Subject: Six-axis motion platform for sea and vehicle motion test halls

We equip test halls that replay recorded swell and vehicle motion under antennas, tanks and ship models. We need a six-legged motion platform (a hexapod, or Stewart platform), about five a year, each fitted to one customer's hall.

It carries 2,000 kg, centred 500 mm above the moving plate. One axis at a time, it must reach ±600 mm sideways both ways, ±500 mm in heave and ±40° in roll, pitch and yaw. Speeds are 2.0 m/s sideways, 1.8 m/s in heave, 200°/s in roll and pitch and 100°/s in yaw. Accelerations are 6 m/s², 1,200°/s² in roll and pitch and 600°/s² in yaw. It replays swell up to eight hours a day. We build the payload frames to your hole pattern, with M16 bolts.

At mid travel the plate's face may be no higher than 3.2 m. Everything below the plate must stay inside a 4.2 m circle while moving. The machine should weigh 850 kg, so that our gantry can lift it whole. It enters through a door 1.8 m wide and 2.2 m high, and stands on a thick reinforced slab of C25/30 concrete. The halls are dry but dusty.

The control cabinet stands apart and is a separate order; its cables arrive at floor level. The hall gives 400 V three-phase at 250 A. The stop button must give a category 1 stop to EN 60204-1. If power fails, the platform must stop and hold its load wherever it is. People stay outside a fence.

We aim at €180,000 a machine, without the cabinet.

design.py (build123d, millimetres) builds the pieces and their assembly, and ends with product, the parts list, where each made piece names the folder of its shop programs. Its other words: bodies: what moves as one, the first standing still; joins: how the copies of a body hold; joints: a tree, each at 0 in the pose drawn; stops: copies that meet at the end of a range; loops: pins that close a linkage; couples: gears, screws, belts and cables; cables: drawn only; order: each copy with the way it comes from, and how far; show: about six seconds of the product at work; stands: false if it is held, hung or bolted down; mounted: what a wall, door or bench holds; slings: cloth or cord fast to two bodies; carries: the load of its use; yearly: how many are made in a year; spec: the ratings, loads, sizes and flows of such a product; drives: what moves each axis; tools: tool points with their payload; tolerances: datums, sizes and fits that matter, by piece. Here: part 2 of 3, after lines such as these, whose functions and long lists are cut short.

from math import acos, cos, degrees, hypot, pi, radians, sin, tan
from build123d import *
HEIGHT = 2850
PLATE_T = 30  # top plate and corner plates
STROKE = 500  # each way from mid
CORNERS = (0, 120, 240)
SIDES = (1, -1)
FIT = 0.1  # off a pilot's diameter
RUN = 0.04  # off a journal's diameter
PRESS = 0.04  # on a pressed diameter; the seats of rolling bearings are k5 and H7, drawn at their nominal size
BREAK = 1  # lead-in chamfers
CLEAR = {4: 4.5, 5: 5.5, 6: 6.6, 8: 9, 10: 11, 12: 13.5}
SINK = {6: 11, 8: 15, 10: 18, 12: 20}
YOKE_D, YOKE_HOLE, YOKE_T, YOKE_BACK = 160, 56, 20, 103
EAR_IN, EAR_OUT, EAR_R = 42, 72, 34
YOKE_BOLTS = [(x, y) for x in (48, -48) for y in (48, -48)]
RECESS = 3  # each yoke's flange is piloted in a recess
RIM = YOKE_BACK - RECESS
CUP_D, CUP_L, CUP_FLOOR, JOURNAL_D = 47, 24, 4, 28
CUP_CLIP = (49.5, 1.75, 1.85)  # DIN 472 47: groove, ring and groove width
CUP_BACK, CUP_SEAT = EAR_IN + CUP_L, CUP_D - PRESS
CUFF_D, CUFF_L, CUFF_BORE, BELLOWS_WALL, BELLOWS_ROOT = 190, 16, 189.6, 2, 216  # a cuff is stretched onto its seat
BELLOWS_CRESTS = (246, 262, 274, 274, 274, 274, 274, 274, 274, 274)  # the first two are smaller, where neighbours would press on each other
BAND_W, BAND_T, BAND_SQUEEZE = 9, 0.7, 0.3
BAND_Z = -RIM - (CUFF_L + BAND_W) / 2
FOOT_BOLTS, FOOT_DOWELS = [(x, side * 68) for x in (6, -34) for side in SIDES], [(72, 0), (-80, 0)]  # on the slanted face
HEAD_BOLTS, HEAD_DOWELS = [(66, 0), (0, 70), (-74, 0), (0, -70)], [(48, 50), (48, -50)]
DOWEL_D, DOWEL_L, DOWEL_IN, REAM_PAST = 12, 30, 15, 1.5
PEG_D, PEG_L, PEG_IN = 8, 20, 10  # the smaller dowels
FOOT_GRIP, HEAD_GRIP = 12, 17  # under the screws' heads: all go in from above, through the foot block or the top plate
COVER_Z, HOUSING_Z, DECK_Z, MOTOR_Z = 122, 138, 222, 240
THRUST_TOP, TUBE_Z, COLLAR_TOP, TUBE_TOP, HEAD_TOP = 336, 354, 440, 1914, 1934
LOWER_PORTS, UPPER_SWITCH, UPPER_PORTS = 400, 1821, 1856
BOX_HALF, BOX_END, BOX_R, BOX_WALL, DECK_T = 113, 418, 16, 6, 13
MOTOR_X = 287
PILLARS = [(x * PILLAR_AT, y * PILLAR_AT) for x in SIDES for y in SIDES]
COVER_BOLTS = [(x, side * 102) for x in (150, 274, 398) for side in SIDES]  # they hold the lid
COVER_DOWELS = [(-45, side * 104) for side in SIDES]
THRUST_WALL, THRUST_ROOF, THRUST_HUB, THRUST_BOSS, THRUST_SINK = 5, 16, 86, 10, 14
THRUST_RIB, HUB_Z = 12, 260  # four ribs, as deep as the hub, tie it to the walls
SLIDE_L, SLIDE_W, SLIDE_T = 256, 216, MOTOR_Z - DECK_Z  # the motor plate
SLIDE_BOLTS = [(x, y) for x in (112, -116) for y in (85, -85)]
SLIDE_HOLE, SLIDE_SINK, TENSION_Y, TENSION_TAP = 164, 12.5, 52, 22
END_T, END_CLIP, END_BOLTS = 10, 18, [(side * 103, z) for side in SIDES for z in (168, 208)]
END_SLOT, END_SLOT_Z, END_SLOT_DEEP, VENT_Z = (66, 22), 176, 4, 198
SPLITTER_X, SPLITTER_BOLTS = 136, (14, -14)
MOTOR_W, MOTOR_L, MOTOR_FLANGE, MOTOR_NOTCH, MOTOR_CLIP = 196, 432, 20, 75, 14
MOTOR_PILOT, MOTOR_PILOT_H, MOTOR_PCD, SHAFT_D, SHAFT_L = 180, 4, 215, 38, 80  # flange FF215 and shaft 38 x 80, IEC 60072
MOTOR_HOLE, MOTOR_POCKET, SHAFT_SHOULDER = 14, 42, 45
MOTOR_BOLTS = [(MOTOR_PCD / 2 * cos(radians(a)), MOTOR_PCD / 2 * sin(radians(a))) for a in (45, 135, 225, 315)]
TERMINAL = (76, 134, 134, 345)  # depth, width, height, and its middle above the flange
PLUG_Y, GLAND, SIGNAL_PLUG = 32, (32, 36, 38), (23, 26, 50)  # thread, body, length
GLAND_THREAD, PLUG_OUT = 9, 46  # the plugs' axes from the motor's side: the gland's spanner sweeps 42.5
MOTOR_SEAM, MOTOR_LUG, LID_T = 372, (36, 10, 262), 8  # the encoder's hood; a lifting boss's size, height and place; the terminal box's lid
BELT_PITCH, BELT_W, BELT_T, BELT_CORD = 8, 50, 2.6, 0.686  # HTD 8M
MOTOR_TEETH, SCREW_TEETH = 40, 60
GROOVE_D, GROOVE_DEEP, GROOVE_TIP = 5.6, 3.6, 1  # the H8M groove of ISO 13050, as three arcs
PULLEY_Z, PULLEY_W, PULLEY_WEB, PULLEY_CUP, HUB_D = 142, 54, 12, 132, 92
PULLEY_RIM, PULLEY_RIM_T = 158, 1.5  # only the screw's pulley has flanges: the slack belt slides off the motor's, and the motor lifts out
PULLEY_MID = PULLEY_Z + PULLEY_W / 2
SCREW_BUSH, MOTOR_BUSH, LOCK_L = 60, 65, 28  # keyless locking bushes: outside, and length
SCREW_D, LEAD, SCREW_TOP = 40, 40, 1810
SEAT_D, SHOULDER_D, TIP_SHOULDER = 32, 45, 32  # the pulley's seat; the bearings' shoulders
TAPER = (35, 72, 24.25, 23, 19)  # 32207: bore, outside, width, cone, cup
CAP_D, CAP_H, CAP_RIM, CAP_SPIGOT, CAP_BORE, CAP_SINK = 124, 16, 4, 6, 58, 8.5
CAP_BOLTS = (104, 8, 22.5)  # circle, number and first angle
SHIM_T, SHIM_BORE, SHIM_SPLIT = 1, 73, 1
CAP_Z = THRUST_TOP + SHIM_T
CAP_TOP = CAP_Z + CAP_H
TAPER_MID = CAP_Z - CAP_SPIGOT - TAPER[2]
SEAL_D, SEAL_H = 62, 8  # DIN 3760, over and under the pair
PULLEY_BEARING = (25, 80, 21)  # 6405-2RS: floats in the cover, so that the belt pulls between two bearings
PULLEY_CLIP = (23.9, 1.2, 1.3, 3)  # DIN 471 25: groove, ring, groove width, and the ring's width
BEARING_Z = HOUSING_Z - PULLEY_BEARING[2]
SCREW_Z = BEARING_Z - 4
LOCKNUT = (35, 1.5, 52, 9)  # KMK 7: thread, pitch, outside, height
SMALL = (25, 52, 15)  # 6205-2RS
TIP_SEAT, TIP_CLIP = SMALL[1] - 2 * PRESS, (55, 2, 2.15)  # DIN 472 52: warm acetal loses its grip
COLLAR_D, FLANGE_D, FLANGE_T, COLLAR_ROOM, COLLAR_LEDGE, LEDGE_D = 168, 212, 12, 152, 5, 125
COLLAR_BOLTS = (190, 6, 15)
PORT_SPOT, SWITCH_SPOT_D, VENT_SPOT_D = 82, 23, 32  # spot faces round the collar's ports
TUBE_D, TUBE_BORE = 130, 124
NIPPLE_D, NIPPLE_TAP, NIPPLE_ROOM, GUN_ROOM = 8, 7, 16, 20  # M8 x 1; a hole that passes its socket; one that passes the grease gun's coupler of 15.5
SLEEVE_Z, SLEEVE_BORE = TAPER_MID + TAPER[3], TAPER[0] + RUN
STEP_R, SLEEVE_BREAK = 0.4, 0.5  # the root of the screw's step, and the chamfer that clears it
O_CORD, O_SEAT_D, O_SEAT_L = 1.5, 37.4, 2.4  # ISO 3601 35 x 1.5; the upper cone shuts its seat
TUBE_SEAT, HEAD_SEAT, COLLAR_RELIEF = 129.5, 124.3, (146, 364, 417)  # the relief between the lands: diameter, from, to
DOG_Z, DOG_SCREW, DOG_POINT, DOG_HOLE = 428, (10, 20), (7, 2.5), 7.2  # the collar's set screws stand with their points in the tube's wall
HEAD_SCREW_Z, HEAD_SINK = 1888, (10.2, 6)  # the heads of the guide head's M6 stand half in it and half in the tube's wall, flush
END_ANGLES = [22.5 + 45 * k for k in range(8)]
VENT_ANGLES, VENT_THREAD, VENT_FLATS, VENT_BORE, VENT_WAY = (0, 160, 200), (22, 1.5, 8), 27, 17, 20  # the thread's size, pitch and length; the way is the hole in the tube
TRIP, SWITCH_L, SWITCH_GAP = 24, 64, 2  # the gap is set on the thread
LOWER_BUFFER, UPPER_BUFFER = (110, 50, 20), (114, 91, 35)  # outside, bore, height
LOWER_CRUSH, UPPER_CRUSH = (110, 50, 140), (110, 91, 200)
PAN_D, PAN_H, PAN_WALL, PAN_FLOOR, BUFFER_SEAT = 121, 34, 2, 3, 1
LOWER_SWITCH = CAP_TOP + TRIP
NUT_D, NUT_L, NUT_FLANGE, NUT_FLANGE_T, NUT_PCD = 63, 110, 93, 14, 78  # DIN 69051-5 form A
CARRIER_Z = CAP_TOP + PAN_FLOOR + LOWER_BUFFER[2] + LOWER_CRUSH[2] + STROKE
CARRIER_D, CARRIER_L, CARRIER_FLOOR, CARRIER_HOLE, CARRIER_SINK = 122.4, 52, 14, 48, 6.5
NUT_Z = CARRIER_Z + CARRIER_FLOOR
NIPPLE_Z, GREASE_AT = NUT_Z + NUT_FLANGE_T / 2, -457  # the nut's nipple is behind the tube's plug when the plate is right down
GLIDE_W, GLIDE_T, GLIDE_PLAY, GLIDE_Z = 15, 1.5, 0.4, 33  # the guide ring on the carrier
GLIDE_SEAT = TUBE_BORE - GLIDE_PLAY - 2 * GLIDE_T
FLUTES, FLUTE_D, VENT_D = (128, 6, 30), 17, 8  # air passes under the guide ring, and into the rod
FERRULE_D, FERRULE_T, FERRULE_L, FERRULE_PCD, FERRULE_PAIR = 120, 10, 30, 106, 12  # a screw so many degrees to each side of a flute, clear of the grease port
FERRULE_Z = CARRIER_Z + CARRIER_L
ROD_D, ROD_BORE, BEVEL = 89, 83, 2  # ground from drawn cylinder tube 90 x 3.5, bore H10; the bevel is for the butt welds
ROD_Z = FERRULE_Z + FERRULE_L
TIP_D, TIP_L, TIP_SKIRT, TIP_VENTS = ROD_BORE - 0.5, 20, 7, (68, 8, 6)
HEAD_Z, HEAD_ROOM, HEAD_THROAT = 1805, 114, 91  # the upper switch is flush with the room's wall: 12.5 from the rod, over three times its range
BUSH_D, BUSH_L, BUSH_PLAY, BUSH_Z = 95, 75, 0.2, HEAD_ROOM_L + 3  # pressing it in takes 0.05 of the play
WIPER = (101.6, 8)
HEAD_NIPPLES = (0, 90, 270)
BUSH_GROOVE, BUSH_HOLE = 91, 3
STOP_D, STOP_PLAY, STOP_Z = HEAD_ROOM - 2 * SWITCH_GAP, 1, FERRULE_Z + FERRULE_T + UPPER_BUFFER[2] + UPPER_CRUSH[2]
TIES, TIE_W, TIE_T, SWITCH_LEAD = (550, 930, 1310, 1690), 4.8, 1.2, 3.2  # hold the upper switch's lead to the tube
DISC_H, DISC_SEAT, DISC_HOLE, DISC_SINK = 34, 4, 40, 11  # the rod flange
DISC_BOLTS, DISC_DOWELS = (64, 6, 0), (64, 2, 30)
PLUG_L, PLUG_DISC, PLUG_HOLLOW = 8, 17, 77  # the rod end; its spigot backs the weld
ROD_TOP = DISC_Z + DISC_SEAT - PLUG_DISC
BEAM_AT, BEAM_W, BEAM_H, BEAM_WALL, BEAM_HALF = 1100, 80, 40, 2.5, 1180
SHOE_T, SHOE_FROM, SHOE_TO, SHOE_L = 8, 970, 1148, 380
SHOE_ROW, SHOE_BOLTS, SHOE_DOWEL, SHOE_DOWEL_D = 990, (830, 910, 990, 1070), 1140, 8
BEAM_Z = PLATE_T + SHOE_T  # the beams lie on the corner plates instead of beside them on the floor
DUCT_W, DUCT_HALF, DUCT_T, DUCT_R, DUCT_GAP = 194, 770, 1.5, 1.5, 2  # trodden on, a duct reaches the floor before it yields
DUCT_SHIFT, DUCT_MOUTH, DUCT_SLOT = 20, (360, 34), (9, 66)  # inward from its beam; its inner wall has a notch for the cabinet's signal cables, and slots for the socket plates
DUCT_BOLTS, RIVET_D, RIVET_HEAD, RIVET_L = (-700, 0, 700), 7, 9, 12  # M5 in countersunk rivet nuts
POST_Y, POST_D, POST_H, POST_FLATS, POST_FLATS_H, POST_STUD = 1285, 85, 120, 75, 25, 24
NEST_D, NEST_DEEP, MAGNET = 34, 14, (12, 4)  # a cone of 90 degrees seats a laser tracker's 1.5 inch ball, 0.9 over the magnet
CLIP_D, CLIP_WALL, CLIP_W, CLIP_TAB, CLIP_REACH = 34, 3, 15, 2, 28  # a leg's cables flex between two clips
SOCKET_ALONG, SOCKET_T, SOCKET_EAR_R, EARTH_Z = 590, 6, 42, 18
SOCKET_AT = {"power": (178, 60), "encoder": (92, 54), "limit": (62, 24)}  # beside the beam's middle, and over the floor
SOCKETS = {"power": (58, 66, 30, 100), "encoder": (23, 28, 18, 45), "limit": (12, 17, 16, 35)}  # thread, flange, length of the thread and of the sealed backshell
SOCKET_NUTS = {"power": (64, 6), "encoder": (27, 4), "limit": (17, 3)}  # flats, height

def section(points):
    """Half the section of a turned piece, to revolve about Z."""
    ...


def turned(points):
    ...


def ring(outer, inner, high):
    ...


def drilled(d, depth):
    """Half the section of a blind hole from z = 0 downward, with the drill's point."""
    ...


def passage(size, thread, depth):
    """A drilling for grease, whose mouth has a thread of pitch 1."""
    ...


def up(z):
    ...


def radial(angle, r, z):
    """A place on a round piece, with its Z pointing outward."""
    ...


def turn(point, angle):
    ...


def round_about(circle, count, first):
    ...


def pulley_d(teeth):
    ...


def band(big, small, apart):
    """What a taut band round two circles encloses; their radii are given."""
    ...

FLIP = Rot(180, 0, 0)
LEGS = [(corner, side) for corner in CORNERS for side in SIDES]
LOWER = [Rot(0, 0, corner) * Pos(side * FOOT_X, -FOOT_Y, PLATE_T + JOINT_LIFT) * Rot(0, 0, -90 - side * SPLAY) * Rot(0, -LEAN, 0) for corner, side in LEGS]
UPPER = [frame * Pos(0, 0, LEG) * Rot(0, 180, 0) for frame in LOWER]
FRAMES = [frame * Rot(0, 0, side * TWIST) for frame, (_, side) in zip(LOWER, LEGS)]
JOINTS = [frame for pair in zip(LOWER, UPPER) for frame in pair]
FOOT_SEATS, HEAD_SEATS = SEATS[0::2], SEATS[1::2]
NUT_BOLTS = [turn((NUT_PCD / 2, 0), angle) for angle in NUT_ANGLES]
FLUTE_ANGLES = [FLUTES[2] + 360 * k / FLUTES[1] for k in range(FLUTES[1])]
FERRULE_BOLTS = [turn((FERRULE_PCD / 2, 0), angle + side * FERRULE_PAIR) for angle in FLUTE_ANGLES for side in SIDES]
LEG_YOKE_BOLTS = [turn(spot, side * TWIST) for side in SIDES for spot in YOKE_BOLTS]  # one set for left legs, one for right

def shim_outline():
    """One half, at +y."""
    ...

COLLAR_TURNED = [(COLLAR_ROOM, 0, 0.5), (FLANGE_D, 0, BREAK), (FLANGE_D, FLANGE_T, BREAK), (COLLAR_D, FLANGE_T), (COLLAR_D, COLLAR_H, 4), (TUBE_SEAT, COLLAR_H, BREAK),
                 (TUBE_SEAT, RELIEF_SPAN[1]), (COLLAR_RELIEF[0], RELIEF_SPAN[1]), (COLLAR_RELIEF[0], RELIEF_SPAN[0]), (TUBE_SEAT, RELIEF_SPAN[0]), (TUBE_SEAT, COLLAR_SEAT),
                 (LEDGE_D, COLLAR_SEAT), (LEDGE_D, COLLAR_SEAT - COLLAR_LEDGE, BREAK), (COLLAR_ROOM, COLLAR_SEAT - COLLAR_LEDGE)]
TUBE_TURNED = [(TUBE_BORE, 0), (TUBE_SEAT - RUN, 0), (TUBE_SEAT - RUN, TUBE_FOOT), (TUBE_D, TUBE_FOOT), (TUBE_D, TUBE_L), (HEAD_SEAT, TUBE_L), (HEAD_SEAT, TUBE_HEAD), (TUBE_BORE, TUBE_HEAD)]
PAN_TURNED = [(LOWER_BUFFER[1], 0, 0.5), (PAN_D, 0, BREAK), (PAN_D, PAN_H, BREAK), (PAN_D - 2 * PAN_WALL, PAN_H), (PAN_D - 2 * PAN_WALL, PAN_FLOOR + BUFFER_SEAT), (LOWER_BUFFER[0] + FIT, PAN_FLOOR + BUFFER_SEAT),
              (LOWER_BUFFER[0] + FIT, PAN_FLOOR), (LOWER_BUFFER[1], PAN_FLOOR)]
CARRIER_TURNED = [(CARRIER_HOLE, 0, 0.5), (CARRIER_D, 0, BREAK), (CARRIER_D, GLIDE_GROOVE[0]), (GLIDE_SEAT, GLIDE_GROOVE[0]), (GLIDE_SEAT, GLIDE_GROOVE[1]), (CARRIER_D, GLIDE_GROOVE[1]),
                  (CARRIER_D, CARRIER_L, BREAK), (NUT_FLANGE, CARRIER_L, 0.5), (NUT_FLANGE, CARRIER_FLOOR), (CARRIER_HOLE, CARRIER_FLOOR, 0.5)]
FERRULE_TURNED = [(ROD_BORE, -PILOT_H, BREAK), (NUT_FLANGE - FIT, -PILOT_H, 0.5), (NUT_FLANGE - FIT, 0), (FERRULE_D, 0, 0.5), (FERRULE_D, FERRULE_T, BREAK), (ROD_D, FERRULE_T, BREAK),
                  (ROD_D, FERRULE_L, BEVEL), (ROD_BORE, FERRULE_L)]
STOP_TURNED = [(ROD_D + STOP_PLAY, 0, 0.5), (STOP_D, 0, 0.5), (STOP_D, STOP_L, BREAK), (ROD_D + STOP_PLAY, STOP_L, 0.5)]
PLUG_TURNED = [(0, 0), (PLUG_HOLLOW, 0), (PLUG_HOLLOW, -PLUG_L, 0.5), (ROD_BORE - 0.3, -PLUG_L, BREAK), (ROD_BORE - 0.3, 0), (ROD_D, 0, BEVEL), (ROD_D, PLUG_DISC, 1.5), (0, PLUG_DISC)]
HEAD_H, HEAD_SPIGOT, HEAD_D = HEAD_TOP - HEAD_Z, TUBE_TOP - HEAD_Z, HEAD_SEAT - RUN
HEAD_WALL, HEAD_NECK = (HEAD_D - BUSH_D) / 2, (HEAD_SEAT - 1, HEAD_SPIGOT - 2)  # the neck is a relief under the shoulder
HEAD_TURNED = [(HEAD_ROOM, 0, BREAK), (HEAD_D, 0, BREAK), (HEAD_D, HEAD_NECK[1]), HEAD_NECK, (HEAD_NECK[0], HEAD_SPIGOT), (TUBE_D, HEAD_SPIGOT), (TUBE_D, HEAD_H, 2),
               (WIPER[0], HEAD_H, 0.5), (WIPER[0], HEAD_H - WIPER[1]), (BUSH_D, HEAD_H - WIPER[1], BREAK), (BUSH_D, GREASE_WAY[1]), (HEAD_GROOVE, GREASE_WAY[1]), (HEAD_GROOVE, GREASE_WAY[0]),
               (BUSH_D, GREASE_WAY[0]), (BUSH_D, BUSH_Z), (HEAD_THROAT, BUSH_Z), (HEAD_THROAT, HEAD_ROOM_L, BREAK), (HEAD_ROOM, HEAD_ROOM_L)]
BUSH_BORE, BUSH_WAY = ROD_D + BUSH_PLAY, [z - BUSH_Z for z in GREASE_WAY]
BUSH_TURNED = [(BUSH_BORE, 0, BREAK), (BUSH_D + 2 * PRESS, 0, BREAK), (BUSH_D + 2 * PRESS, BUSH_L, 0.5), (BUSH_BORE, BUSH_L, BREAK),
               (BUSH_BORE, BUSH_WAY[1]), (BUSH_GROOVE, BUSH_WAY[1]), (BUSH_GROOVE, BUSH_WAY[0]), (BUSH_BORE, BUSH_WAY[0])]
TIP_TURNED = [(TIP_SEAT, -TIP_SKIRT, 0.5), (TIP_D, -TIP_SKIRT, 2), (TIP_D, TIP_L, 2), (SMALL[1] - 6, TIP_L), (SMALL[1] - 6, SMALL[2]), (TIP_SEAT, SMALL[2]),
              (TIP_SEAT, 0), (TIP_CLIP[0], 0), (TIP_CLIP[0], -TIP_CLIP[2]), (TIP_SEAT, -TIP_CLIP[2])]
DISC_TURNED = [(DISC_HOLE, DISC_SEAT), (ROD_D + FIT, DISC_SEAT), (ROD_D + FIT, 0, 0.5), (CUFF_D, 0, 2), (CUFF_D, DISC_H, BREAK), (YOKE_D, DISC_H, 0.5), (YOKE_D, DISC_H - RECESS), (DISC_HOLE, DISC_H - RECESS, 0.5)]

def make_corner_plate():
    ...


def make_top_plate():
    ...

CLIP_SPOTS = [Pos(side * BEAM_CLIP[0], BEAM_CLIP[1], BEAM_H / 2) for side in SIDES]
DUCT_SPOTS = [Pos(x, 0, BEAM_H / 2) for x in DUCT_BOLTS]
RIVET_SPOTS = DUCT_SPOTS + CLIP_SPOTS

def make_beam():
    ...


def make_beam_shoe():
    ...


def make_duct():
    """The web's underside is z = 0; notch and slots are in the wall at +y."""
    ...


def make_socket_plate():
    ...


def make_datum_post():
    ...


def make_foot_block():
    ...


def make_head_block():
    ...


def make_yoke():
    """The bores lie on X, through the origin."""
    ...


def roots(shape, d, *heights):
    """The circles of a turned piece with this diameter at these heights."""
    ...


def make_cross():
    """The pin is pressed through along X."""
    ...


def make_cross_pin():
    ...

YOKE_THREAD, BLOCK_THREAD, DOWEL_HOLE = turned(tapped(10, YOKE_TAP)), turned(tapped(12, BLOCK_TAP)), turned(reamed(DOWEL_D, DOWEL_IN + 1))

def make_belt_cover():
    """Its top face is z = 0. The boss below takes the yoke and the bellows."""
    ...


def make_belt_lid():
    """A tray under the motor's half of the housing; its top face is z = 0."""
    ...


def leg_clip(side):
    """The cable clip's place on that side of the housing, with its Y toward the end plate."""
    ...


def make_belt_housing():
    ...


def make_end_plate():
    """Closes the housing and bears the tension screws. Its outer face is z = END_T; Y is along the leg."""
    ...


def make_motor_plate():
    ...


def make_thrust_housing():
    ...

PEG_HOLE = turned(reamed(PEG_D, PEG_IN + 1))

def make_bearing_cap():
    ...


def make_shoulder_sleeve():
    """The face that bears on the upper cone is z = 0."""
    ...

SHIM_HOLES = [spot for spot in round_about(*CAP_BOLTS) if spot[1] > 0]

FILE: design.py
def make_thrust_shim():
    with BuildPart() as part:
        extrude(shim_outline(), SHIM_T)
        with Locations(*SHIM_HOLES):
            Hole(CLEAR[8] / 2)
    return part.part


def make_tube_collar():
    with BuildPart() as part:
        revolve(section(COLLAR_TURNED), Axis.Z)
        with Locations(*round_about(*COLLAR_BOLTS)):
            Hole(CLEAR[10] / 2)
        for angle, z, d, _, spot in COLLAR_PORTS:
            with Locations(radial(angle, COLLAR_D / 2, z - THRUST_TOP)):
                CounterBoreHole(d / 2, spot / 2, COLLAR_D / 2 - PORT_SPOT, COLLAR_D / 8)
        with Locations(*[radial(angle, COLLAR_D / 2, DOG_Z - THRUST_TOP) for angle in END_ANGLES]):
            Hole(DOG_SCREW[0] / 2, COLLAR_D / 4)
    return part.part


# Ports: angle, station and size; in the collar also the pitch and the spot face
COLLAR_PORTS = [(180, LOWER_SWITCH, 12, 1, SWITCH_SPOT_D), *[(angle, LOWER_PORTS, *VENT_THREAD[:2], VENT_SPOT_D) for angle in VENT_ANGLES]]
TUBE_PORTS = [(180, LOWER_SWITCH, NIPPLE_ROOM), (180, UPPER_SWITCH, CLEAR[12]), (0, NIPPLE_Z + GREASE_AT, GUN_ROOM), *[(angle, UPPER_PORTS, NIPPLE_ROOM) for angle in HEAD_NIPPLES],
              *[(angle, LOWER_PORTS, VENT_WAY) for angle in VENT_ANGLES], *[(angle, z, d) for angle in END_ANGLES for z, d in ((DOG_Z, DOG_HOLE), (HEAD_SCREW_Z, HEAD_SINK[0]))]]
NIPPLE_HOLE, HEAD_DRILLING = (turned(passage(NIPPLE_D, NIPPLE_TAP, depth)) for depth in (NIPPLE_TAP + 1.5, HEAD_WALL + 1))


def make_tube():
    with BuildPart() as part:
        revolve(section(TUBE_TURNED), Axis.Z)
        for angle, z, d in TUBE_PORTS:
            with Locations(radial(angle, TUBE_D / 2, z - TUBE_Z)):
                Hole(d / 2, 10)
    return part.part


def make_guide_head():
    with BuildPart() as part:
        revolve(section(HEAD_TURNED), Axis.Z)
        with Locations(radial(180, HEAD_D / 2, UPPER_SWITCH - HEAD_Z)):
            Hole(12 / 2, HEAD_D / 4)
        with Locations(*[radial(angle, HEAD_D / 2, UPPER_PORTS - HEAD_Z) for angle in HEAD_NIPPLES]):
            add(HEAD_DRILLING, mode=Mode.SUBTRACT)
        with Locations(*[radial(angle, TUBE_D / 2, HEAD_SCREW_Z - HEAD_Z) for angle in END_ANGLES]):
            CounterBoreHole(6 / 2, HEAD_SINK[0] / 2, HEAD_SINK[1], HEAD_D / 4)
    return part.part


def make_guide_bush():
    with BuildPart() as part:
        revolve(section(BUSH_TURNED), Axis.Z)
        with Locations(*[radial(angle, BUSH_D / 2, sum(BUSH_WAY) / 2) for angle in HEAD_NIPPLES]):
            Hole(BUSH_HOLE / 2, 10)
    return part.part


def make_nut_carrier():
    """A cup round the nut's flange, and the rod's piston."""
    with BuildPart() as part:
        revolve(section(CARRIER_TURNED), Axis.Z)
        with Locations(*NUT_BOLTS):
            Hole(8 / 2)
        with Locations(*[Pos(*spot) * FLIP for spot in FERRULE_BOLTS]):
            CounterBoreHole(CLEAR[6] / 2, SINK[6] / 2, CARRIER_SINK)
        with Locations(*round_about(*FLUTES)):
            Hole(FLUTE_D / 2)
        for angle, z, d in CARRIER_PORTS:
            with Locations(radial(angle, CARRIER_D / 2, z)):
                add(CARRIER_DRILLINGS[d], mode=Mode.SUBTRACT)
    return part.part


CARRIER_PORTS = [(0, NIPPLE_Z - CARRIER_Z, GUN_ROOM), *[(angle, GLIDE_Z + GLIDE_W / 2, VENT_D) for angle in FLUTE_ANGLES]]  # the first is on the axis of the nut's nipple
CARRIER_PORT_L = (CARRIER_D - NUT_FLANGE) / 2 + 1.5
CARRIER_DRILLINGS = {d: turned(drilled(d, CARRIER_PORT_L)) for d in (GUN_ROOM, VENT_D)}


def make_stop_pan():
    """Under the lower buffer: it lands on the bearing cap, and is the lower switch's target."""
    return turned(PAN_TURNED)


def make_rod_ferrule():
    with BuildPart() as part:
        revolve(section(FERRULE_TURNED), Axis.Z)
        with Locations(*FERRULE_BOLTS):
            Hole(6 / 2)
    return part.part


def make_rod():
    return ring(ROD_D, ROD_BORE, ROD_TOP - ROD_Z)


def make_stop_collar():
    """On the upper crush ring: it lands in the guide head's room and lets the rod run on through it. It is the upper switch's target."""
    return turned(STOP_TURNED)


def make_rod_end():
    with BuildPart() as part:
        revolve(section(PLUG_TURNED), Axis.Z)
        with Locations(*round_about(*DISC_BOLTS)):
            Hole(10 / 2)
        with Locations(*[(*spot, PLUG_DISC) for spot in round_about(*DISC_DOWELS)]):
            add(PEG_HOLE, mode=Mode.SUBTRACT)
    return part.part


def make_tip_ring():
    with BuildPart() as part:
        revolve(section(TIP_TURNED), Axis.Z)
        with PolarLocations(TIP_VENTS[0] / 2, TIP_VENTS[2]):
            Hole(TIP_VENTS[1] / 2)
    return part.part


def make_rod_flange():
    with BuildPart() as part:
        revolve(section(DISC_TURNED), Axis.Z)
        with Locations(*[(*spot, DISC_H - RECESS) for spot in LEG_YOKE_BOLTS]):
            add(YOKE_THREAD, mode=Mode.SUBTRACT)
        with Locations(*[(*spot, DISC_H - RECESS) for spot in round_about(*DISC_BOLTS)]):
            CounterBoreHole(CLEAR[10] / 2, SINK[10] / 2, DISC_SINK)
        with Locations(*round_about(*DISC_DOWELS)):
            Hole(PEG_D / 2)
    return part.part


# ================================================================ bought pieces
def screw(d, length, head, key, socket):
    """head: the head's outline, from under its rim to its top."""
    top = head[-1][1]
    with BuildPart() as part:
        revolve(section([(0, -length), (d, -length, 0.6), (d, min(0, head[0][1])), *head, (0, top)]), Axis.Z)
        with BuildSketch(Plane.XY.offset(top)):
            RegularPolygon(key / 2, 6, major_radius=False)
        extrude(amount=-socket, mode=Mode.SUBTRACT)
    return part.part


def make_cap_screw(d, length):
    head, key = {4: (7, 3), 6: (10, 5), 8: (13, 6), 10: (16, 8), 12: (18, 10)}[d]
    return screw(d, length, [(head, 0), (head, d, d / 10)], key, 0.55 * d)


def make_button_screw(d, length):
    head, high, key = {5: (9.5, 2.75, 3), 8: (14, 4.4, 5)}[d]
    return screw(d, length, [(head, 0), (head, 0.15 * high), (0.9 * head, 0.4 * high), (0.45 * head, high)], key, 0.55 * high)


def make_dog_screw():
    """Its top face is z = 0."""
    (d, length), (dog, dog_l) = DOG_SCREW, DOG_POINT
    with BuildPart() as part:
        add(screw(d, length - dog_l, [(d - 0.6, 0)], d / 2, 0.4 * d))
        revolve(section([(0, -length), (dog, -length, 0.2), (dog, dog_l - length), (0, dog_l - length)]), Axis.Z)
    return part.part


def make_dowel(d, length):
    return turned([(0, 0), (d, 0, d / 10), (d, length, d / 10), (0, length)])


def make_nut(d, flats, high):
    with BuildPart() as part:
        with BuildSketch():
            RegularPolygon(flats / 2, 6, major_radius=False)
            Circle(d / 2, mode=Mode.SUBTRACT)
        extrude(amount=high)
    return part.part


def make_nylon_nut():
    with BuildPart() as part:
        add(make_nut(12, 18, 10.8))
        revolve(section([(12, 10.8), (16.9, 10.8), (14.4, 14.4), (12, 14.4)]), Axis.Z)
    return part.part


def make_circlip(groove, thick, wide):
    with BuildPart() as part:
        with BuildSketch():
            Circle(groove / 2)
            Circle(groove / 2 - wide, mode=Mode.SUBTRACT)
            Rectangle(groove, groove / 6, align=(Align.MIN, Align.CENTER), mode=Mode.SUBTRACT)
        extrude(amount=thick)
    return part.part


def make_needle_cup():
    return turned([(JOURNAL_D, 0), (CUP_D, 0, BREAK), (CUP_D, CUP_L, 0.5), (0, CUP_L), (0, CUP_L - CUP_FLOOR), (JOURNAL_D, CUP_L - CUP_FLOOR)])

def make_bellows():
    fold, cuff = 2 * RIM / len(BELLOWS_CRESTS), CUFF_D + 2 * BELLOWS_WALL
    outer = [(cuff, -RIM - CUFF_L / 2), (cuff, -RIM)]
    for k, crest in enumerate(BELLOWS_CRESTS):
        low = -RIM + k * fold
        outer += [(crest, low + 0.4 * fold), (crest, low + 0.6 * fold), (BELLOWS_ROOT, low + fold)]
    outer[-1:] = [(cuff, RIM), (cuff, RIM + CUFF_L)]
    inner = [(CUFF_BORE, RIM + CUFF_L), (CUFF_BORE, RIM - BELLOWS_WALL)]
    for k, crest in reversed(list(enumerate(BELLOWS_CRESTS))):
        low = -RIM + k * fold
        inner += [(crest - 2 * BELLOWS_WALL, low + fold / 2), (BELLOWS_ROOT - 2 * BELLOWS_WALL, low + BELLOWS_WALL), (BELLOWS_ROOT - 2 * BELLOWS_WALL, low - BELLOWS_WALL)]
    inner[-2:] = [(CUFF_BORE, -RIM + BELLOWS_WALL), (CUFF_BORE, -RIM - CUFF_L / 2)]
    return turned(outer + inner)


def make_bellows_cuff():
    """The end of a bellows that stays with the block."""
    return ring(CUFF_D + 2 * BELLOWS_WALL, CUFF_BORE, CUFF_L / 2)


def make_band_clamp():
    inner = CUFF_D + 2 * (BELLOWS_WALL - BAND_SQUEEZE)
    with BuildPart() as part:
        add(ring(inner + 2 * BAND_T, inner, BAND_W))
        with Locations((inner / 2 + 4, 0, BAND_W / 2)):
            Box(7, 18, BAND_W)  # the worm's housing
    return part.part


def make_motor():
    """The flange's face is z = 0. Brake and encoder are inside, at the far end."""
    depth, wide, high, middle = TERMINAL
    with BuildPart() as part:
        with BuildSketch() as square:
            Rectangle(MOTOR_W, MOTOR_W)
            chamfer(square.vertices(), MOTOR_CLIP)
        extrude(amount=MOTOR_L)
        chamfer(part.edges().group_by(Axis.Z)[-1], 3)
        with Locations((0, 0, MOTOR_FLANGE + MOTOR_NOTCH / 2)):
            with GridLocations(MOTOR_W, MOTOR_W, 2, 2):
                Box(2 * MOTOR_POCKET, 2 * MOTOR_POCKET, MOTOR_NOTCH, mode=Mode.SUBTRACT)  # pockets over the flange's holes
        with Locations(*[radial(angle, MOTOR_W / 2, (MOTOR_L + MOTOR_FLANGE + MOTOR_NOTCH) / 2 - 10) for angle in (0, 90, 180, 270)]):
            with GridLocations(0, 112, 1, 2):
                Box(MOTOR_L - MOTOR_FLANGE - MOTOR_NOTCH - 50, 5, 4, mode=Mode.SUBTRACT)  # flutes of the frame
        with BuildSketch(Plane.XY.offset(MOTOR_SEAM)):
            add(square.sketch)
            offset(amount=-1, kind=Kind.INTERSECTION, mode=Mode.SUBTRACT)
        extrude(amount=1.5, mode=Mode.SUBTRACT)
        with BuildSketch(Plane.YZ.offset(MOTOR_W / 2 - 2)):
            with Locations((0, middle)):
                RectangleRounded(wide - 4, high, 10)
        extrude(amount=depth + 2)
        with BuildSketch(Plane.YZ.offset(MOTOR_W / 2 + depth)):
            with Locations((0, middle + 1)):
                RectangleRounded(wide, high + 2, 10)  # the terminal box's lid
        extrude(amount=-LID_T)
        chamfer(part.edges().group_by(Axis.X)[-1], 3)
        with Locations(*[radial(angle, MOTOR_W / 2, MOTOR_LUG[2]) for angle in (90, 270)]):
            add(LIFTING_BOSS)
        for place, apart in ((radial(0, MOTOR_W / 2 + depth, middle), wide - 24), (up(MOTOR_L), MOTOR_W - 44)):
            with Locations(place):
                with GridLocations(apart, apart, 2, 2):
                    add(SUNK_SCREW, mode=Mode.SUBTRACT)
        revolve(section([(0, MOTOR_L), (130, MOTOR_L), (126, MOTOR_L + 4), (0, MOTOR_L + 4)]), Axis.Z)  # the encoder's lid
        revolve(section([(0, -MOTOR_PILOT_H), (MOTOR_PILOT - FIT, -MOTOR_PILOT_H, 0.5), (MOTOR_PILOT - FIT, 0), (0, 0)]), Axis.Z)
        with Locations(up(-MOTOR_PILOT_H) * FLIP):
            CounterBoreHole((SHAFT_SHOULDER + 0.1) / 2, 30, MOTOR_PILOT_H + 2, MOTOR_PILOT_H + 100)
        with Locations(*[(*spot, MOTOR_FLANGE) for spot in MOTOR_BOLTS]):
            Hole(MOTOR_HOLE / 2, 2 * MOTOR_FLANGE)
        with Locations(PLUG_SPOTS[0]):
            Hole(GLAND[0] / 2, GLAND_THREAD + 3)
        with Locations(PLUG_SPOTS[1]):
            Cylinder(SIGNAL_PLUG[0] / 2, 16, align=(Align.CENTER, Align.CENTER, Align.MAX))
    return part.part


PLUG_SPOTS = [(MOTOR_W / 2 + PLUG_OUT, side * PLUG_Y, TERMINAL[3] - TERMINAL[2] / 2) for side in SIDES]
LIFTING_BOSS = turned([(10, 0), (MOTOR_LUG[0], 0), (MOTOR_LUG[0] - 8, MOTOR_LUG[1]), (10, MOTOR_LUG[1])])
SUNK_SCREW = turned([(0, 0), (12, 0), (12, -5), (10, -5), (10, -1), (5, -1), (5, -4), (0, -4)])  # the room round a screw's head, and its socket


def make_motor_shaft():
    """In the leg's stations; plain, for a locking bush."""
    end = MOTOR_Z - SHAFT_L
    return turned([(0, end), (SHAFT_D, end, BREAK), (SHAFT_D, MOTOR_Z), (SHAFT_SHOULDER, MOTOR_Z), (SHAFT_SHOULDER, MOTOR_Z + 99.9), (0, MOTOR_Z + 99.9)])


def make_power_gland():
    thread, flats, length = GLAND
    return make_fitting(thread, flats, 8, [(thread, 8), (thread, 14), (flats, 14), (flats, length - 8), (flats - 8, length)], GLAND_THREAD)


def make_plug(thread, body, length):
    return turned([(0, -length), (0.5 * body, -length), (0.8 * body, -0.8 * length), (0.8 * body, -0.35 * length), (body, -0.35 * length), (body, 0, BREAK), (thread, 0), (thread, -14), (0, -14)])


def toothed(teeth):
    """Each groove is an arc that runs out into the two tip radii."""
    tips, groove = pulley_d(teeth) / 2, GROOVE_D / 2
    middle, crown, apart = tips - GROOVE_DEEP + groove, tips - GROOVE_TIP, groove + GROOVE_TIP  # the arcs' centres
    half = degrees(acos((middle ** 2 + crown ** 2 - apart ** 2) / (2 * middle * crown)))
    x, y = ((a * GROOVE_TIP + b * groove) / apart for a, b in zip((middle, 0), turn((crown, 0), half)))
    with BuildSketch() as plan:
        with BuildLine():
            for angle in [360 * k / teeth for k in range(teeth)]:
                flanks = [turn(spot, angle) for spot in ((x, -y), (tips - GROOVE_DEEP, 0), (x, y))]
                lands = [turn((tips, 0), angle + more) for more in (-half, half, 360 / teeth - half)]
                RadiusArc(lands[0], flanks[0], -GROOVE_TIP)
                ThreePointArc(*flanks)
                RadiusArc(flanks[2], lands[1], -GROOVE_TIP)
                RadiusArc(lands[1], lands[2], -tips)
        make_face()
    return plan.sketch


def make_screw_pulley():
    """Its middle is z = 0."""
    with BuildPart() as part:
        extrude(toothed(SCREW_TEETH), PULLEY_W / 2, both=True)
        with Locations(*[up(side * (PULLEY_W + PULLEY_RIM_T) / 2) for side in SIDES]):
            Cylinder(PULLEY_RIM / 2, PULLEY_RIM_T)
        wide = PULLEY_W + 2 * PULLEY_RIM_T
        for side in SIDES:
            revolve(section([(d, side * z / 2) for d, z in ((0, LOCK_L), (HUB_D, LOCK_L), (HUB_D, PULLEY_WEB), (PULLEY_CUP, PULLEY_WEB), (PULLEY_CUP, wide), (0, wide))]), Axis.Z, mode=Mode.SUBTRACT)
        Hole(SCREW_BUSH / 2)
    return part.part


def make_motor_pulley():
    """Its middle is z = 0."""
    with BuildPart() as part:
        extrude(toothed(MOTOR_TEETH), PULLEY_W / 2, both=True)
        Hole(MOTOR_BUSH / 2)
    return part.part


def make_locking_bush(bore, outside):
    """As tightened: its eight screws draw two cones together, which press on the shaft and into the pulley."""
    with BuildPart() as part:
        add(ring(outside + PRESS, bore - PRESS, LOCK_L))
        with PolarLocations((outside + bore) / 4, 8):
            Cylinder(5, 6, align=(Align.CENTER, Align.CENTER, Align.MAX))
    return part.part


def make_belt():
    """Drawn as its back, without teeth."""
    with BuildPart() as part:
        for grow, mode in ((BELT_T, Mode.ADD), (0.02, Mode.SUBTRACT)):
            extrude(band(pulley_d(SCREW_TEETH) / 2 + grow, pulley_d(MOTOR_TEETH) / 2 + grow, MOTOR_X), BELT_W / 2, both=True, mode=mode)
    return part.part


LOCK_Z = TAPER_MID - TAPER[3]
THREAD_Z, TIP_JOURNAL = LOCK_Z - LOCKNUT[3] - 2, SMALL[2] - 0.5


def make_ball_screw():
    """In the leg's stations. The maker of the screw cuts track and ends from one bar. The track runs out 30 over the step,
    which leaves step and journal whole; it is left plain."""
    journal, (groove, _, wide, _) = PULLEY_BEARING[0], PULLEY_CLIP
    with BuildPart() as part:
        revolve(section([(0, SCREW_Z), (journal, SCREW_Z, BREAK), (journal, BEARING_Z - wide), (groove, BEARING_Z - wide), (groove, BEARING_Z), (journal, BEARING_Z), (journal, HOUSING_Z),
                         (SEAT_D, HOUSING_Z, BREAK), (SEAT_D, THREAD_Z), (TAPER[0], THREAD_Z, BREAK), (TAPER[0], CAP_TOP), (SCREW_D, CAP_TOP),
                         (SCREW_D, SCREW_TOP - TIP_SKIRT, BREAK), (TIP_SHOULDER, SCREW_TOP - TIP_SKIRT), (TIP_SHOULDER, SCREW_TOP), (SMALL[0], SCREW_TOP), (SMALL[0], SCREW_TOP + TIP_JOURNAL, 0.5),
                         (10, SCREW_TOP + TIP_JOURNAL), (10, SCREW_TOP - 10), (0, SCREW_TOP - 10)]), Axis.Z)
        fillet(roots(part.part, TAPER[0], CAP_TOP), STEP_R)
    return part.part


def make_ball_nut():
    with BuildPart() as part:
        revolve(section([(SCREW_D + 0.1, 0), (NUT_FLANGE - FIT, 0, BREAK), (NUT_FLANGE - FIT, NUT_FLANGE_T), (NUT_D, NUT_FLANGE_T), (NUT_D, NUT_L, BREAK), (SCREW_D + 0.1, NUT_L)]), Axis.Z)
        with Locations(*NUT_BOLTS):
            Hole(CLEAR[8] / 2)
        with Locations(radial(0, (NUT_FLANGE - FIT) / 2, NIPPLE_Z - NUT_Z)):
            add(NIPPLE_HOLE, mode=Mode.SUBTRACT)
    return part.part


def make_shaft_seal(shaft):
    """The lip is drawn free, 0.3 into the shaft."""
    outside = SEAL_D + 2 * PRESS
    return turned([(shaft + 2, 0), (outside, 0, 0.3), (outside, SEAL_H, 0.3), (SEAL_D - 4, SEAL_H), (SEAL_D - 4, 2), (shaft + 6, 2), (shaft + 6, SEAL_H - 1), (shaft + 1, SEAL_H - 1), (shaft - 0.6, SEAL_H - 2)])


def make_sleeve_o_ring():
    """Drawn free; its middle plane is z = 0."""
    with BuildPart() as part:
        Torus((TAPER[0] + O_CORD) / 2, O_CORD / 2)
    return part.part


def make_guide_ring():
    with BuildPart() as part:
        add(ring(GLIDE_SEAT + 2 * GLIDE_T, GLIDE_SEAT, GLIDE_W))
        Box(TUBE_D, 4, 2 * GLIDE_W, align=(Align.MAX, Align.CENTER, Align.CENTER), mode=Mode.SUBTRACT)
    return part.part


def make_taper_cone():
    """With its rollers; the large face is z = 0."""
    bore, _, _, cone, _ = TAPER
    return turned([(bore, 0), (50, 0), (64, 2), (65.9, TAPER[2] - TAPER[4]), (57.7, cone - 1.5), (SHOULDER_D, cone - 1.5), (SHOULDER_D, cone), (bore, cone)])


def make_taper_cup():
    _, outside, width, _, cup = TAPER
    return turned([(66, width - cup), (outside, width - cup, 0.5), (outside, width, BREAK), (56.4, width)])


def make_locknut():
    """Its bearing face is z = 0."""
    thread, _, outside, high = LOCKNUT
    with BuildPart() as part:
        revolve(section([(thread, 0), (outside - 8, 0), (outside, 2), (outside, high), (thread, high)]), Axis.Z)
        with PolarLocations(outside / 2, 4):
            Box(5, 6, 3 * high, mode=Mode.SUBTRACT)
    return part.part


def make_bearing_ring(size, inner):
    """The inner ring carries the balls, drawn as one ridge that runs in the outer ring's groove."""
    bore, outside, width = size
    pitch, ball = (bore + outside) / 2, 0.28 * (outside - bore)
    seat, face, race = (bore, pitch - ball, pitch) if inner else (outside, pitch + ball, pitch + RUN)
    half = [(seat, 0), (face, 0), (face, 0.3), (race, 0.3), (race, (width - ball) / 2)]
    outline = [*half, (race + ball, width / 2), *[(d, width - z) for d, z in half[::-1]]]
    return turned(outline if inner else outline[::-1])


def make_wiper():
    """The lip is drawn free, 0.3 into the rod."""
    outside, high = WIPER[0] + 2 * PRESS, WIPER[1]
    return turned([(ROD_D + 3, 0), (outside, 0, 0.3), (outside, high), (ROD_D + 5, high), (ROD_D + 3, high + 3), (ROD_D - 0.6, high + 3), (ROD_D, high), (ROD_D + 3, high - 3)])


def make_switch():
    """Its sensing face is z = 0."""
    return turned([(0, 0), (12, 0, 0.5), (12, SWITCH_L - 8), (10, SWITCH_L - 8), (10, SWITCH_L, BREAK), (0, SWITCH_L)])


def make_fitting(thread, flats, high, top, length=6):
    """A grease nipple, breather or gland; top: its outline above the hexagon."""
    with BuildPart() as part:
        revolve(section([(3, -length), (thread, -length, 0.5), (thread, 0), (3, 0)]), Axis.Z)
        with BuildSketch():
            RegularPolygon(flats / 2, 6, major_radius=False)
        extrude(amount=high)
        revolve(section([(0, high), *top, (0, top[-1][1])]), Axis.Z)
    return part.part


def make_grease_nipple():
    return make_fitting(NIPPLE_D, 9, 3, [(6, 3), (4.5, 5.5), (6.5, 7), (6.5, 8), (4, 9.5)], NIPPLE_TAP - 1.5)


def make_vent_filter():
    """A hollow plug under a dome of wire mesh, which is drawn as a plain shell."""
    thread, _, length = VENT_THREAD
    with BuildPart() as part:
        add(make_fitting(thread, VENT_FLATS, 5, [(VENT_FLATS - 2, 5), (VENT_FLATS - 2, 11), (VENT_FLATS - 8, 14)], length))
        revolve(section([(0, -length), (VENT_BORE, -length), (VENT_BORE, 5), (VENT_FLATS - 4, 5), (VENT_FLATS - 4, 10.5), (VENT_FLATS - 9, 13), (0, 13)]), Axis.Z, mode=Mode.SUBTRACT)
    return part.part


def make_grease_plug():
    """Its ribs are drawn as one shank."""
    return turned([(0, -2.8), (GUN_ROOM + PRESS, -2.8, 0.3), (GUN_ROOM + PRESS, 0), (GUN_ROOM + 4, 0), (GUN_ROOM + 4, 1.5, 0.8), (0, 1.5)])


def make_cable_tie():
    """Round the tube and a lead at +x; drawn without its head."""
    with BuildPart() as part:
        for grow, mode in ((TIE_T, Mode.ADD), (0, Mode.SUBTRACT)):
            extrude(band(TUBE_D / 2 + grow, SWITCH_LEAD / 2 + FIT + grow, (TUBE_D + SWITCH_LEAD) / 2 + FIT), TIE_W / 2, both=True, mode=mode)
    return part.part


def make_cable_clip():
    """A lined P-clip; the back of its tab is z = 0, and the loop lies toward +y."""
    outer, drop = CLIP_D / 2 + CLIP_WALL, CLIP_REACH
    with BuildPart() as part:
        with BuildSketch(Plane.YZ):
            with Locations((-CLIP_W / 2, 0)):
                Rectangle(drop + CLIP_W / 2, CLIP_TAB, align=(Align.MIN, Align.MIN))
            with Locations((drop, outer + 0.2)):
                Circle(outer)
                Circle(CLIP_D / 2, mode=Mode.SUBTRACT)
        extrude(amount=CLIP_W / 2, both=True)
        Cylinder(CLEAR[5] / 2, 4 * CLIP_TAB, mode=Mode.SUBTRACT)
    return part.part


def make_splitter():
    with BuildPart() as part:
        Box(30, 64, 16, align=(Align.CENTER, Align.CENTER, Align.MIN))
        with Locations(*[(0, y) for y in SPLITTER_BOLTS]):
            Hole(CLEAR[4] / 2)
        with Locations(*[Pos(x, y, 8) * Rot(90, 0, 0) for x, y in ((0, 44), (-8, -44), (8, -44))]):
            Cylinder(7, 24)  # the three plugs
    return part.part


def make_socket(kind):
    """Its flange bears on z = 0, and its backshell grips and seals the cable at +z."""
    thread, flange, nose, length = SOCKETS[kind]
    return turned([(0, -6), (0.8 * thread, -6), (0.8 * thread, -nose), (thread, -nose, 0.5), (thread, 0), (flange, 0), (flange, 4), (0.88 * flange, 4), (0.88 * flange, 0.7 * length),
                   (0.65 * flange, 0.75 * length), (0.65 * flange, length, BREAK), (0, length)])


def make_socket_nut(kind):
    return make_nut(SOCKETS[kind][0], *SOCKET_NUTS[kind])


def make_rivet_nut():
    """Drawn without the bulge that setting raises behind the wall."""
    return turned([(5, -RIVET_L), (RIVET_D, -RIVET_L, 0.3), (RIVET_D, (RIVET_D - RIVET_HEAD) / 2), (RIVET_HEAD, 0), (5, 0)])


def make_beam_plug():
    """Its ribs are drawn as one shank that fills the tube."""
    with BuildPart() as part:
        Box(BEAM_W, BEAM_H, 4, align=(Align.CENTER, Align.CENTER, Align.MIN))
        Box(BEAM_W - 2 * BEAM_WALL, BEAM_H - 2 * BEAM_WALL, 14, align=(Align.CENTER, Align.CENTER, Align.MAX))
        Box(BEAM_W - 4 * BEAM_WALL, BEAM_H - 4 * BEAM_WALL, 14, align=(Align.CENTER, Align.CENTER, Align.MAX), mode=Mode.SUBTRACT)
    return part.part


# ================================================================ where the copies stand
def within(frames, *spots):
    return [frame * spot for frame in frames for spot in spots]


def at(spots, z, down=False):
    return [Pos(*spot, z) * FLIP if down else Pos(*spot, z) for spot in spots]


def each(shape, places):
    return [place * shape for place in places]


BASES = [Rot(0, 0, corner) for corner in CORNERS]
BEAMS = [base * Pos(0, BEAM_AT) for base in BASES]  # the first is at the rear, and has no duct
FLANKS = [BEAMS[0], *within(BEAMS[1:], Rot(0, 0, 180))]  # Y points to the sockets: behind the rear beam, inside the others
MATE = Rot(0, 0, 90) * FLIP  # from a block's yoke to the leg's
YOKES = within(JOINTS, Pos(), MATE)
MOTORS = within(FRAMES, Pos(MOTOR_X, 0, 0))
END_FACE = Pos(BOX_END, 0, COVER_Z) * Rot(90, 90, 0)
SHOE_MID = (BEAM_HALF - SHOE_L / 2, (SHOE_FROM + SHOE_TO) / 2 - BEAM_AT, PLATE_T + SHOE_T / 2)
BEAM_MIDS = within(FLANKS, up(BEAM_Z + BEAM_H / 2))
SOCKET_PLATES = within(FLANKS, *[Pos(side * SOCKET_ALONG, 0) * Rot(90, 90, 0) for side in SIDES])
EARTH = SOCKET_PLATES[0] * Pos(0, EARTH_Z)
CLIPS = within(BEAM_MIDS, *CLIP_SPOTS) + [frame * leg_clip(side) for frame, (_, side) in zip(FRAMES, LEGS)]
SWITCHES = [radial(180, PAN_D / 2 + SWITCH_GAP, LOWER_SWITCH), radial(180, STOP_D / 2 + SWITCH_GAP, UPPER_SWITCH)]
NIPPLES = [(0, (NUT_FLANGE - FIT) / 2, NIPPLE_Z), (180, BOX_HALF, TAPER_MID), *[(angle, HEAD_D / 2, UPPER_PORTS) for angle in HEAD_NIPPLES]]  # nut, thrust bearings, guide bush
SPLITTERS = [frame * Pos(SPLITTER_X, 0, DECK_Z) * Rot(0, 0, 90 - 90 * side) for frame, (_, side) in zip(FRAMES, LEGS)]


def socket_places(kind, depth=0):
    """On the side of each socket plate that faces its leg."""
    across, z = SOCKET_AT[kind]
    return within(FLANKS, *[Pos(0, across) * radial(angle, SOCKET_ALONG + SOCKET_T / 2 - depth, z) for angle in (0, 180)])


def in_blocks(foot_spots, head_spots):
    return [place for foot, head in zip(FOOT_SEATS, HEAD_SEATS) for place in within([foot], *foot_spots) + within([head], *head_spots)]


def beam_ends(across, alongs, z):
    return [Pos(side * along, across - BEAM_AT, z) for side in SIDES for along in alongs]


if __name__ == "__main__":
    assembly = Compound(children=[
        *each(make_corner_plate(), BASES),  # Corner plate
        *each(make_datum_post(), within(BASES, Pos(0, -POST_Y, PLATE_T))),  # Datum post
        *each(ring(MAGNET[0], 0, MAGNET[1]), within(BASES, Pos(0, -POST_Y, PLATE_T + POST_H - NEST_DEEP))),  # Nest magnet
        *each(make_beam(), BEAM_MIDS),  # Beam
        *each(make_beam_shoe(), within(BEAMS, Pos(SHOE_MID), Pos(-SHOE_MID[0], *SHOE_MID[1:]) * Rot(0, 180, 0))),  # Beam shoe
        *each(make_beam_plug(), within(BEAMS, *[radial(angle, BEAM_HALF, BEAM_Z + BEAM_H / 2) * Rot(0, 0, 90) for angle in (0, 180)])),  # Beam plug
        *each(make_cap_screw(8, 20), within(BEAMS, *beam_ends(SHOE_ROW, SHOE_BOLTS, BEAM_Z))),  # Beam screw
        *each(make_dowel(SHOE_DOWEL_D, 20), within(BEAMS, *beam_ends(SHOE_ROW, [SHOE_DOWEL], BEAM_Z - 20))),  # Beam dowel
        *each(make_socket_plate(), SOCKET_PLATES),  # Socket plate
        *each(make_duct(), within(FLANKS[1:], Pos(0, DUCT_SHIFT, BEAM_Z + BEAM_H))),  # Duct
        *each(make_rivet_nut(), within(BEAM_MIDS, *RIVET_SPOTS)),  # Rivet nut
        *each(make_button_screw(5, 12), within(within(BEAM_MIDS[1:], *DUCT_SPOTS), up(DUCT_T))),  # Duct screw
        *each(make_cable_clip(), CLIPS),  # Cable clip
        *each(make_button_screw(5, 12), within(CLIPS, up(CLIP_TAB))),  # Clip screw
        EARTH * up(SOCKET_T / 2) * make_cap_screw(8, 25),  # Earth screw-1
        *each(make_nut(8, 13, 6.8), [EARTH * FLIP * up(SOCKET_T / 2 + k * 6.8) for k in (0, 1)]),  # Earth nut
        *each(make_socket("power"), socket_places("power")),  # Power socket
        *each(make_socket_nut("power"), within(socket_places("power", SOCKET_T), FLIP)),  # Power socket nut
        *each(make_socket("encoder"), socket_places("encoder")),  # Encoder socket
        *each(make_socket_nut("encoder"), within(socket_places("encoder", SOCKET_T), FLIP)),  # Encoder socket nut
        *each(make_socket("limit"), socket_places("limit")),  # Limit socket
        *each(make_socket_nut("limit"), within(socket_places("limit", SOCKET_T), FLIP)),  # Limit socket nut
        up(HEIGHT - PLATE_T) * make_top_plate(),  # Top plate-1
        *each(make_foot_block(), within(LOWER, up(-RIM))),  # Foot block
        *each(make_head_block(), within(UPPER, up(-RIM))),  # Head block
        *each(make_cap_screw(12, 35), in_blocks(at(FOOT_BOLTS, -FOOT_GRIP, down=True), at(HEAD_BOLTS, HEAD_GRIP))),  # Block screw
        *each(make_dowel(DOWEL_D, DOWEL_L), in_blocks(at(FOOT_DOWELS, -DOWEL_IN), at(HEAD_DOWELS, -DOWEL_IN))),  # Block dowel
        *each(make_yoke(), YOKES),  # Yoke
        *each(make_cap_screw(10, 40), within(YOKES, *at(YOKE_BOLTS, YOKE_T - YOKE_BACK))),  # Yoke screw
        *each(make_cross(), within(JOINTS, Rot(0, 90, 0) * Rot(0, 0, 90))),  # Cross
        *each(make_cross_pin(), within(JOINTS, Rot(-90, 0, 0))),  # Cross pin
        *each(make_needle_cup(), within(YOKES, radial(0, EAR_IN, 0), radial(180, EAR_IN, 0))),  # Needle cup
        *each(make_circlip(*CUP_CLIP[:2], 4.4), within(YOKES, radial(0, CUP_BACK, 0), radial(180, CUP_BACK, 0))),  # Cup circlip
        *each(make_bellows(), JOINTS),  # Bellows
        *each(make_bellows_cuff(), within(JOINTS, up(-RIM - CUFF_L))),  # Bellows cuff
        *each(make_band_clamp(), within(JOINTS, up(BAND_Z) * Rot(0, 0, 90), FLIP * up(BAND_Z) * Rot(0, 0, 180))),  # Band clamp
        *each(make_belt_cover(), within(FRAMES, up(HOUSING_Z))),  # Belt cover
        *each(make_belt_lid(), within(FRAMES, up(HOUSING_Z))),  # Belt lid
        *each(make_cap_screw(8, 30), within(FRAMES, *at(COVER_BOLTS, COVER_Z, down=True))),  # Cover screw
        *each(make_cap_screw(10, 35), within(FRAMES, *at(PILLARS, COVER_Z, down=True))),  # Pillar screw
        *each(make_dowel(PEG_D, PEG_L), within(FRAMES, *at(COVER_DOWELS, HOUSING_Z + PEG_IN, down=True))),  # Cover dowel
        *each(make_belt_housing(), within(FRAMES, up(HOUSING_Z))),  # Belt housing
        *each(make_end_plate(), within(FRAMES, END_FACE)),  # End plate
        *each(make_cap_screw(6, 16), within(FRAMES, *[Pos(BOX_END + END_T - 6, y, z) * Rot(0, 90, 0) for y, z in END_BOLTS])),  # End screw
        *each(make_cap_screw(8, 30), within(FRAMES, *[Pos(BOX_END + END_T, side * TENSION_Y, DECK_Z + SLIDE_T / 2) * Rot(0, 90, 0) for side in SIDES])),  # Tension screw
        *each(make_motor_plate(), within(MOTORS, up(DECK_Z))),  # Motor plate
        *each(ring(20, 10.5, 2), within(MOTORS, *at(SLIDE_BOLTS, MOTOR_Z))),  # Plate washer
        *each(make_cap_screw(10, 35), within(MOTORS, *at(SLIDE_BOLTS, MOTOR_Z + 2))),  # Plate screw
        *each(make_motor(), within(MOTORS, up(MOTOR_Z))),  # Motor
        *each(make_motor_shaft(), MOTORS),  # Motor shaft
        *each(make_cap_screw(12, 45), within(MOTORS, *at(MOTOR_BOLTS, DECK_Z + SLIDE_SINK, down=True))),  # Motor screw
        *each(make_nylon_nut(), within(MOTORS, *at(MOTOR_BOLTS, MOTOR_Z + MOTOR_FLANGE))),  # Motor nut
        *each(make_power_gland(), within(MOTORS, up(MOTOR_Z) * Pos(PLUG_SPOTS[0]) * MATE)),  # Power gland
        *each(make_plug(*SIGNAL_PLUG), within(MOTORS, up(MOTOR_Z - 2) * Pos(PLUG_SPOTS[1]))),  # Encoder plug
        *each(make_motor_pulley(), within(MOTORS, up(PULLEY_MID))),  # Motor pulley
        *each(make_screw_pulley(), within(FRAMES, up(PULLEY_MID))),  # Screw pulley
        *each(make_locking_bush(SHAFT_D, MOTOR_BUSH), within(MOTORS, up(MOTOR_Z - SHAFT_L + BREAK))),  # Motor bush
        *each(make_locking_bush(SEAT_D, SCREW_BUSH), within(FRAMES, up(PULLEY_MID - LOCK_L / 2))),  # Screw bush
        *each(make_belt(), within(FRAMES, up(PULLEY_MID))),  # Belt
        *each(make_bearing_ring(PULLEY_BEARING, True), within(FRAMES, up(BEARING_Z))),  # Pulley bearing inner
        *each(make_bearing_ring(PULLEY_BEARING, False), within(FRAMES, up(BEARING_Z))),  # Pulley bearing outer
        *each(make_circlip(PULLEY_CLIP[0] + 2 * PULLEY_CLIP[3], *PULLEY_CLIP[1::2]), within(FRAMES, up(BEARING_Z) * FLIP)),  # Pulley circlip
        *each(make_thrust_housing(), within(FRAMES, up(DECK_Z))),  # Thrust housing
        *each(make_cap_screw(10, 120), within(FRAMES, *at(PILLARS, THRUST_TOP - THRUST_SINK))),  # Thrust screw
        *each(make_taper_cone(), within(FRAMES, up(TAPER_MID), up(TAPER_MID) * FLIP)),  # Thrust bearing cone
        *each(make_taper_cup(), within(FRAMES, up(TAPER_MID), up(TAPER_MID) * FLIP)),  # Thrust bearing cup
        *each(make_thrust_shim(), within(FRAMES, up(THRUST_TOP), up(THRUST_TOP) * Rot(0, 0, 180))),  # Thrust shim
        *each(make_locknut(), within(FRAMES, up(LOCK_Z) * FLIP)),  # Locknut
        *each(make_shaft_seal(SEAT_D), within(FRAMES, up(HUB_Z + BREAK))),  # Lower seal
        *each(make_shaft_seal(SHOULDER_D), within(FRAMES, up(CAP_TOP - SEAL_H - 1))),  # Upper seal
        *each(make_bearing_cap(), within(FRAMES, up(CAP_Z))),  # Bearing cap
        *each(make_cap_screw(8, 25), within(FRAMES, *at(round_about(*CAP_BOLTS), CAP_TOP - CAP_SINK))),  # Cap screw
        *each(make_ball_screw(), FRAMES),  # Ball screw
        *each(make_shoulder_sleeve(), within(FRAMES, up(SLEEVE_Z))),  # Shoulder sleeve
        *each(make_sleeve_o_ring(), within(FRAMES, up(SLEEVE_Z + O_SEAT_L - O_CORD / 2))),  # Sleeve O-ring
        *each(make_ball_nut(), within(FRAMES, up(NUT_Z))),  # Ball nut
        *each(make_cap_screw(8, 25), within(FRAMES, *at(NUT_BOLTS, NUT_Z + NUT_FLANGE_T))),  # Nut screw
        *each(ring(SMALL[1], SMALL[0], SMALL[2]), within(FRAMES, up(SCREW_TOP))),  # Tip bearing
        *each(make_tip_ring(), within(FRAMES, up(SCREW_TOP))),  # Tip ring
        *each(make_circlip(*TIP_CLIP[:2], 4.7), within(FRAMES, up(SCREW_TOP - TIP_CLIP[1]))),  # Tip circlip
        *each(ring(30, 10.5, 2.5), within(FRAMES, up(SCREW_TOP + SMALL[2]))),  # Tip washer
        *each(make_cap_screw(10, 20), within(FRAMES, up(SCREW_TOP + SMALL[2] + 2.5))),  # Tip screw

        *each(make_tube_collar(), within(FRAMES, up(THRUST_TOP))),  # Tube collar
        *each(make_cap_screw(10, 30), within(FRAMES, *at(round_about(*COLLAR_BOLTS), THRUST_TOP + FLANGE_T))),  # Collar screw
        *each(make_tube(), within(FRAMES, up(TUBE_Z))),  # Tube
        *each(make_dog_screw(), within(FRAMES, *[radial(angle, (TUBE_SEAT - RUN) / 2 + DOG_SCREW[1] - DOG_POINT[1], DOG_Z) for angle in END_ANGLES])),  # Tube screw
        *each(make_cable_tie(), within(FRAMES, *[up(z) * Rot(0, 0, 180) for z in TIES])),  # Cable tie
        *each(make_stop_pan(), within(FRAMES, up(CAP_TOP + STROKE))),  # Stop pan
        *each(ring(*LOWER_BUFFER), within(FRAMES, up(CARRIER_Z - LOWER_CRUSH[2] - LOWER_BUFFER[2]))),  # Lower buffer
        *each(ring(*LOWER_CRUSH), within(FRAMES, up(CARRIER_Z - LOWER_CRUSH[2]))),  # Lower crush ring
        *each(ring(*UPPER_BUFFER), within(FRAMES, up(FERRULE_Z + FERRULE_T))),  # Upper buffer
        *each(ring(*UPPER_CRUSH), within(FRAMES, up(STOP_Z - UPPER_CRUSH[2]))),  # Upper crush ring
        *each(make_guide_head(), within(FRAMES, up(HEAD_Z))),  # Guide head
        *each(make_guide_bush(), within(FRAMES, up(HEAD_Z + BUSH_Z))),  # Guide bush
        *each(make_wiper(), within(FRAMES, up(HEAD_TOP - WIPER[1]))),  # Wiper
        *each(make_cap_screw(6, 10), within(FRAMES, *[radial(angle, TUBE_D / 2 - HEAD_SINK[1], HEAD_SCREW_Z) for angle in END_ANGLES])),  # Head screw
        *each(make_switch(), within(FRAMES, *SWITCHES)),  # Limit switch
        *each(make_nut(12, 18, 6), within(FRAMES, radial(180, PORT_SPOT, LOWER_SWITCH), radial(180, TUBE_D / 2, UPPER_SWITCH))),  # Switch nut
        *each(make_grease_nipple(), within(FRAMES, *[radial(*spot) for spot in NIPPLES])),  # Grease nipple
        *each(make_grease_plug(), within(FRAMES, radial(0, TUBE_D / 2, NIPPLE_Z + GREASE_AT))),  # Grease plug
        *each(make_fitting(10, 13, 4, [(11, 4), (11, 6), (8, 7)]), within(FRAMES, radial(0, BOX_END + END_T - END_SLOT_DEEP, VENT_Z))),  # Breather
        *each(make_vent_filter(), within(FRAMES, *[radial(angle, PORT_SPOT, LOWER_PORTS) for angle in VENT_ANGLES])),  # Vent filter
        *each(make_splitter(), SPLITTERS),  # Splitter
        *each(make_cap_screw(4, 25), within(FRAMES, *at([(SPLITTER_X, y) for y in SPLITTER_BOLTS], DECK_Z + 16))),  # Splitter screw
        *each(make_nut_carrier(), within(FRAMES, up(CARRIER_Z))),  # Nut carrier
        *each(make_guide_ring(), within(FRAMES, up(CARRIER_Z + GLIDE_Z))),  # Guide ring
        *each(make_cap_screw(6, 55), within(FRAMES, *at(FERRULE_BOLTS, CARRIER_Z + CARRIER_SINK, down=True))),  # Ferrule screw
        *each(make_rod_ferrule(), within(FRAMES, up(FERRULE_Z))),  # Rod ferrule
        *each(make_rod(), within(FRAMES, up(ROD_Z))),  # Rod
        *each(make_stop_collar(), within(FRAMES, up(STOP_Z))),  # Stop collar
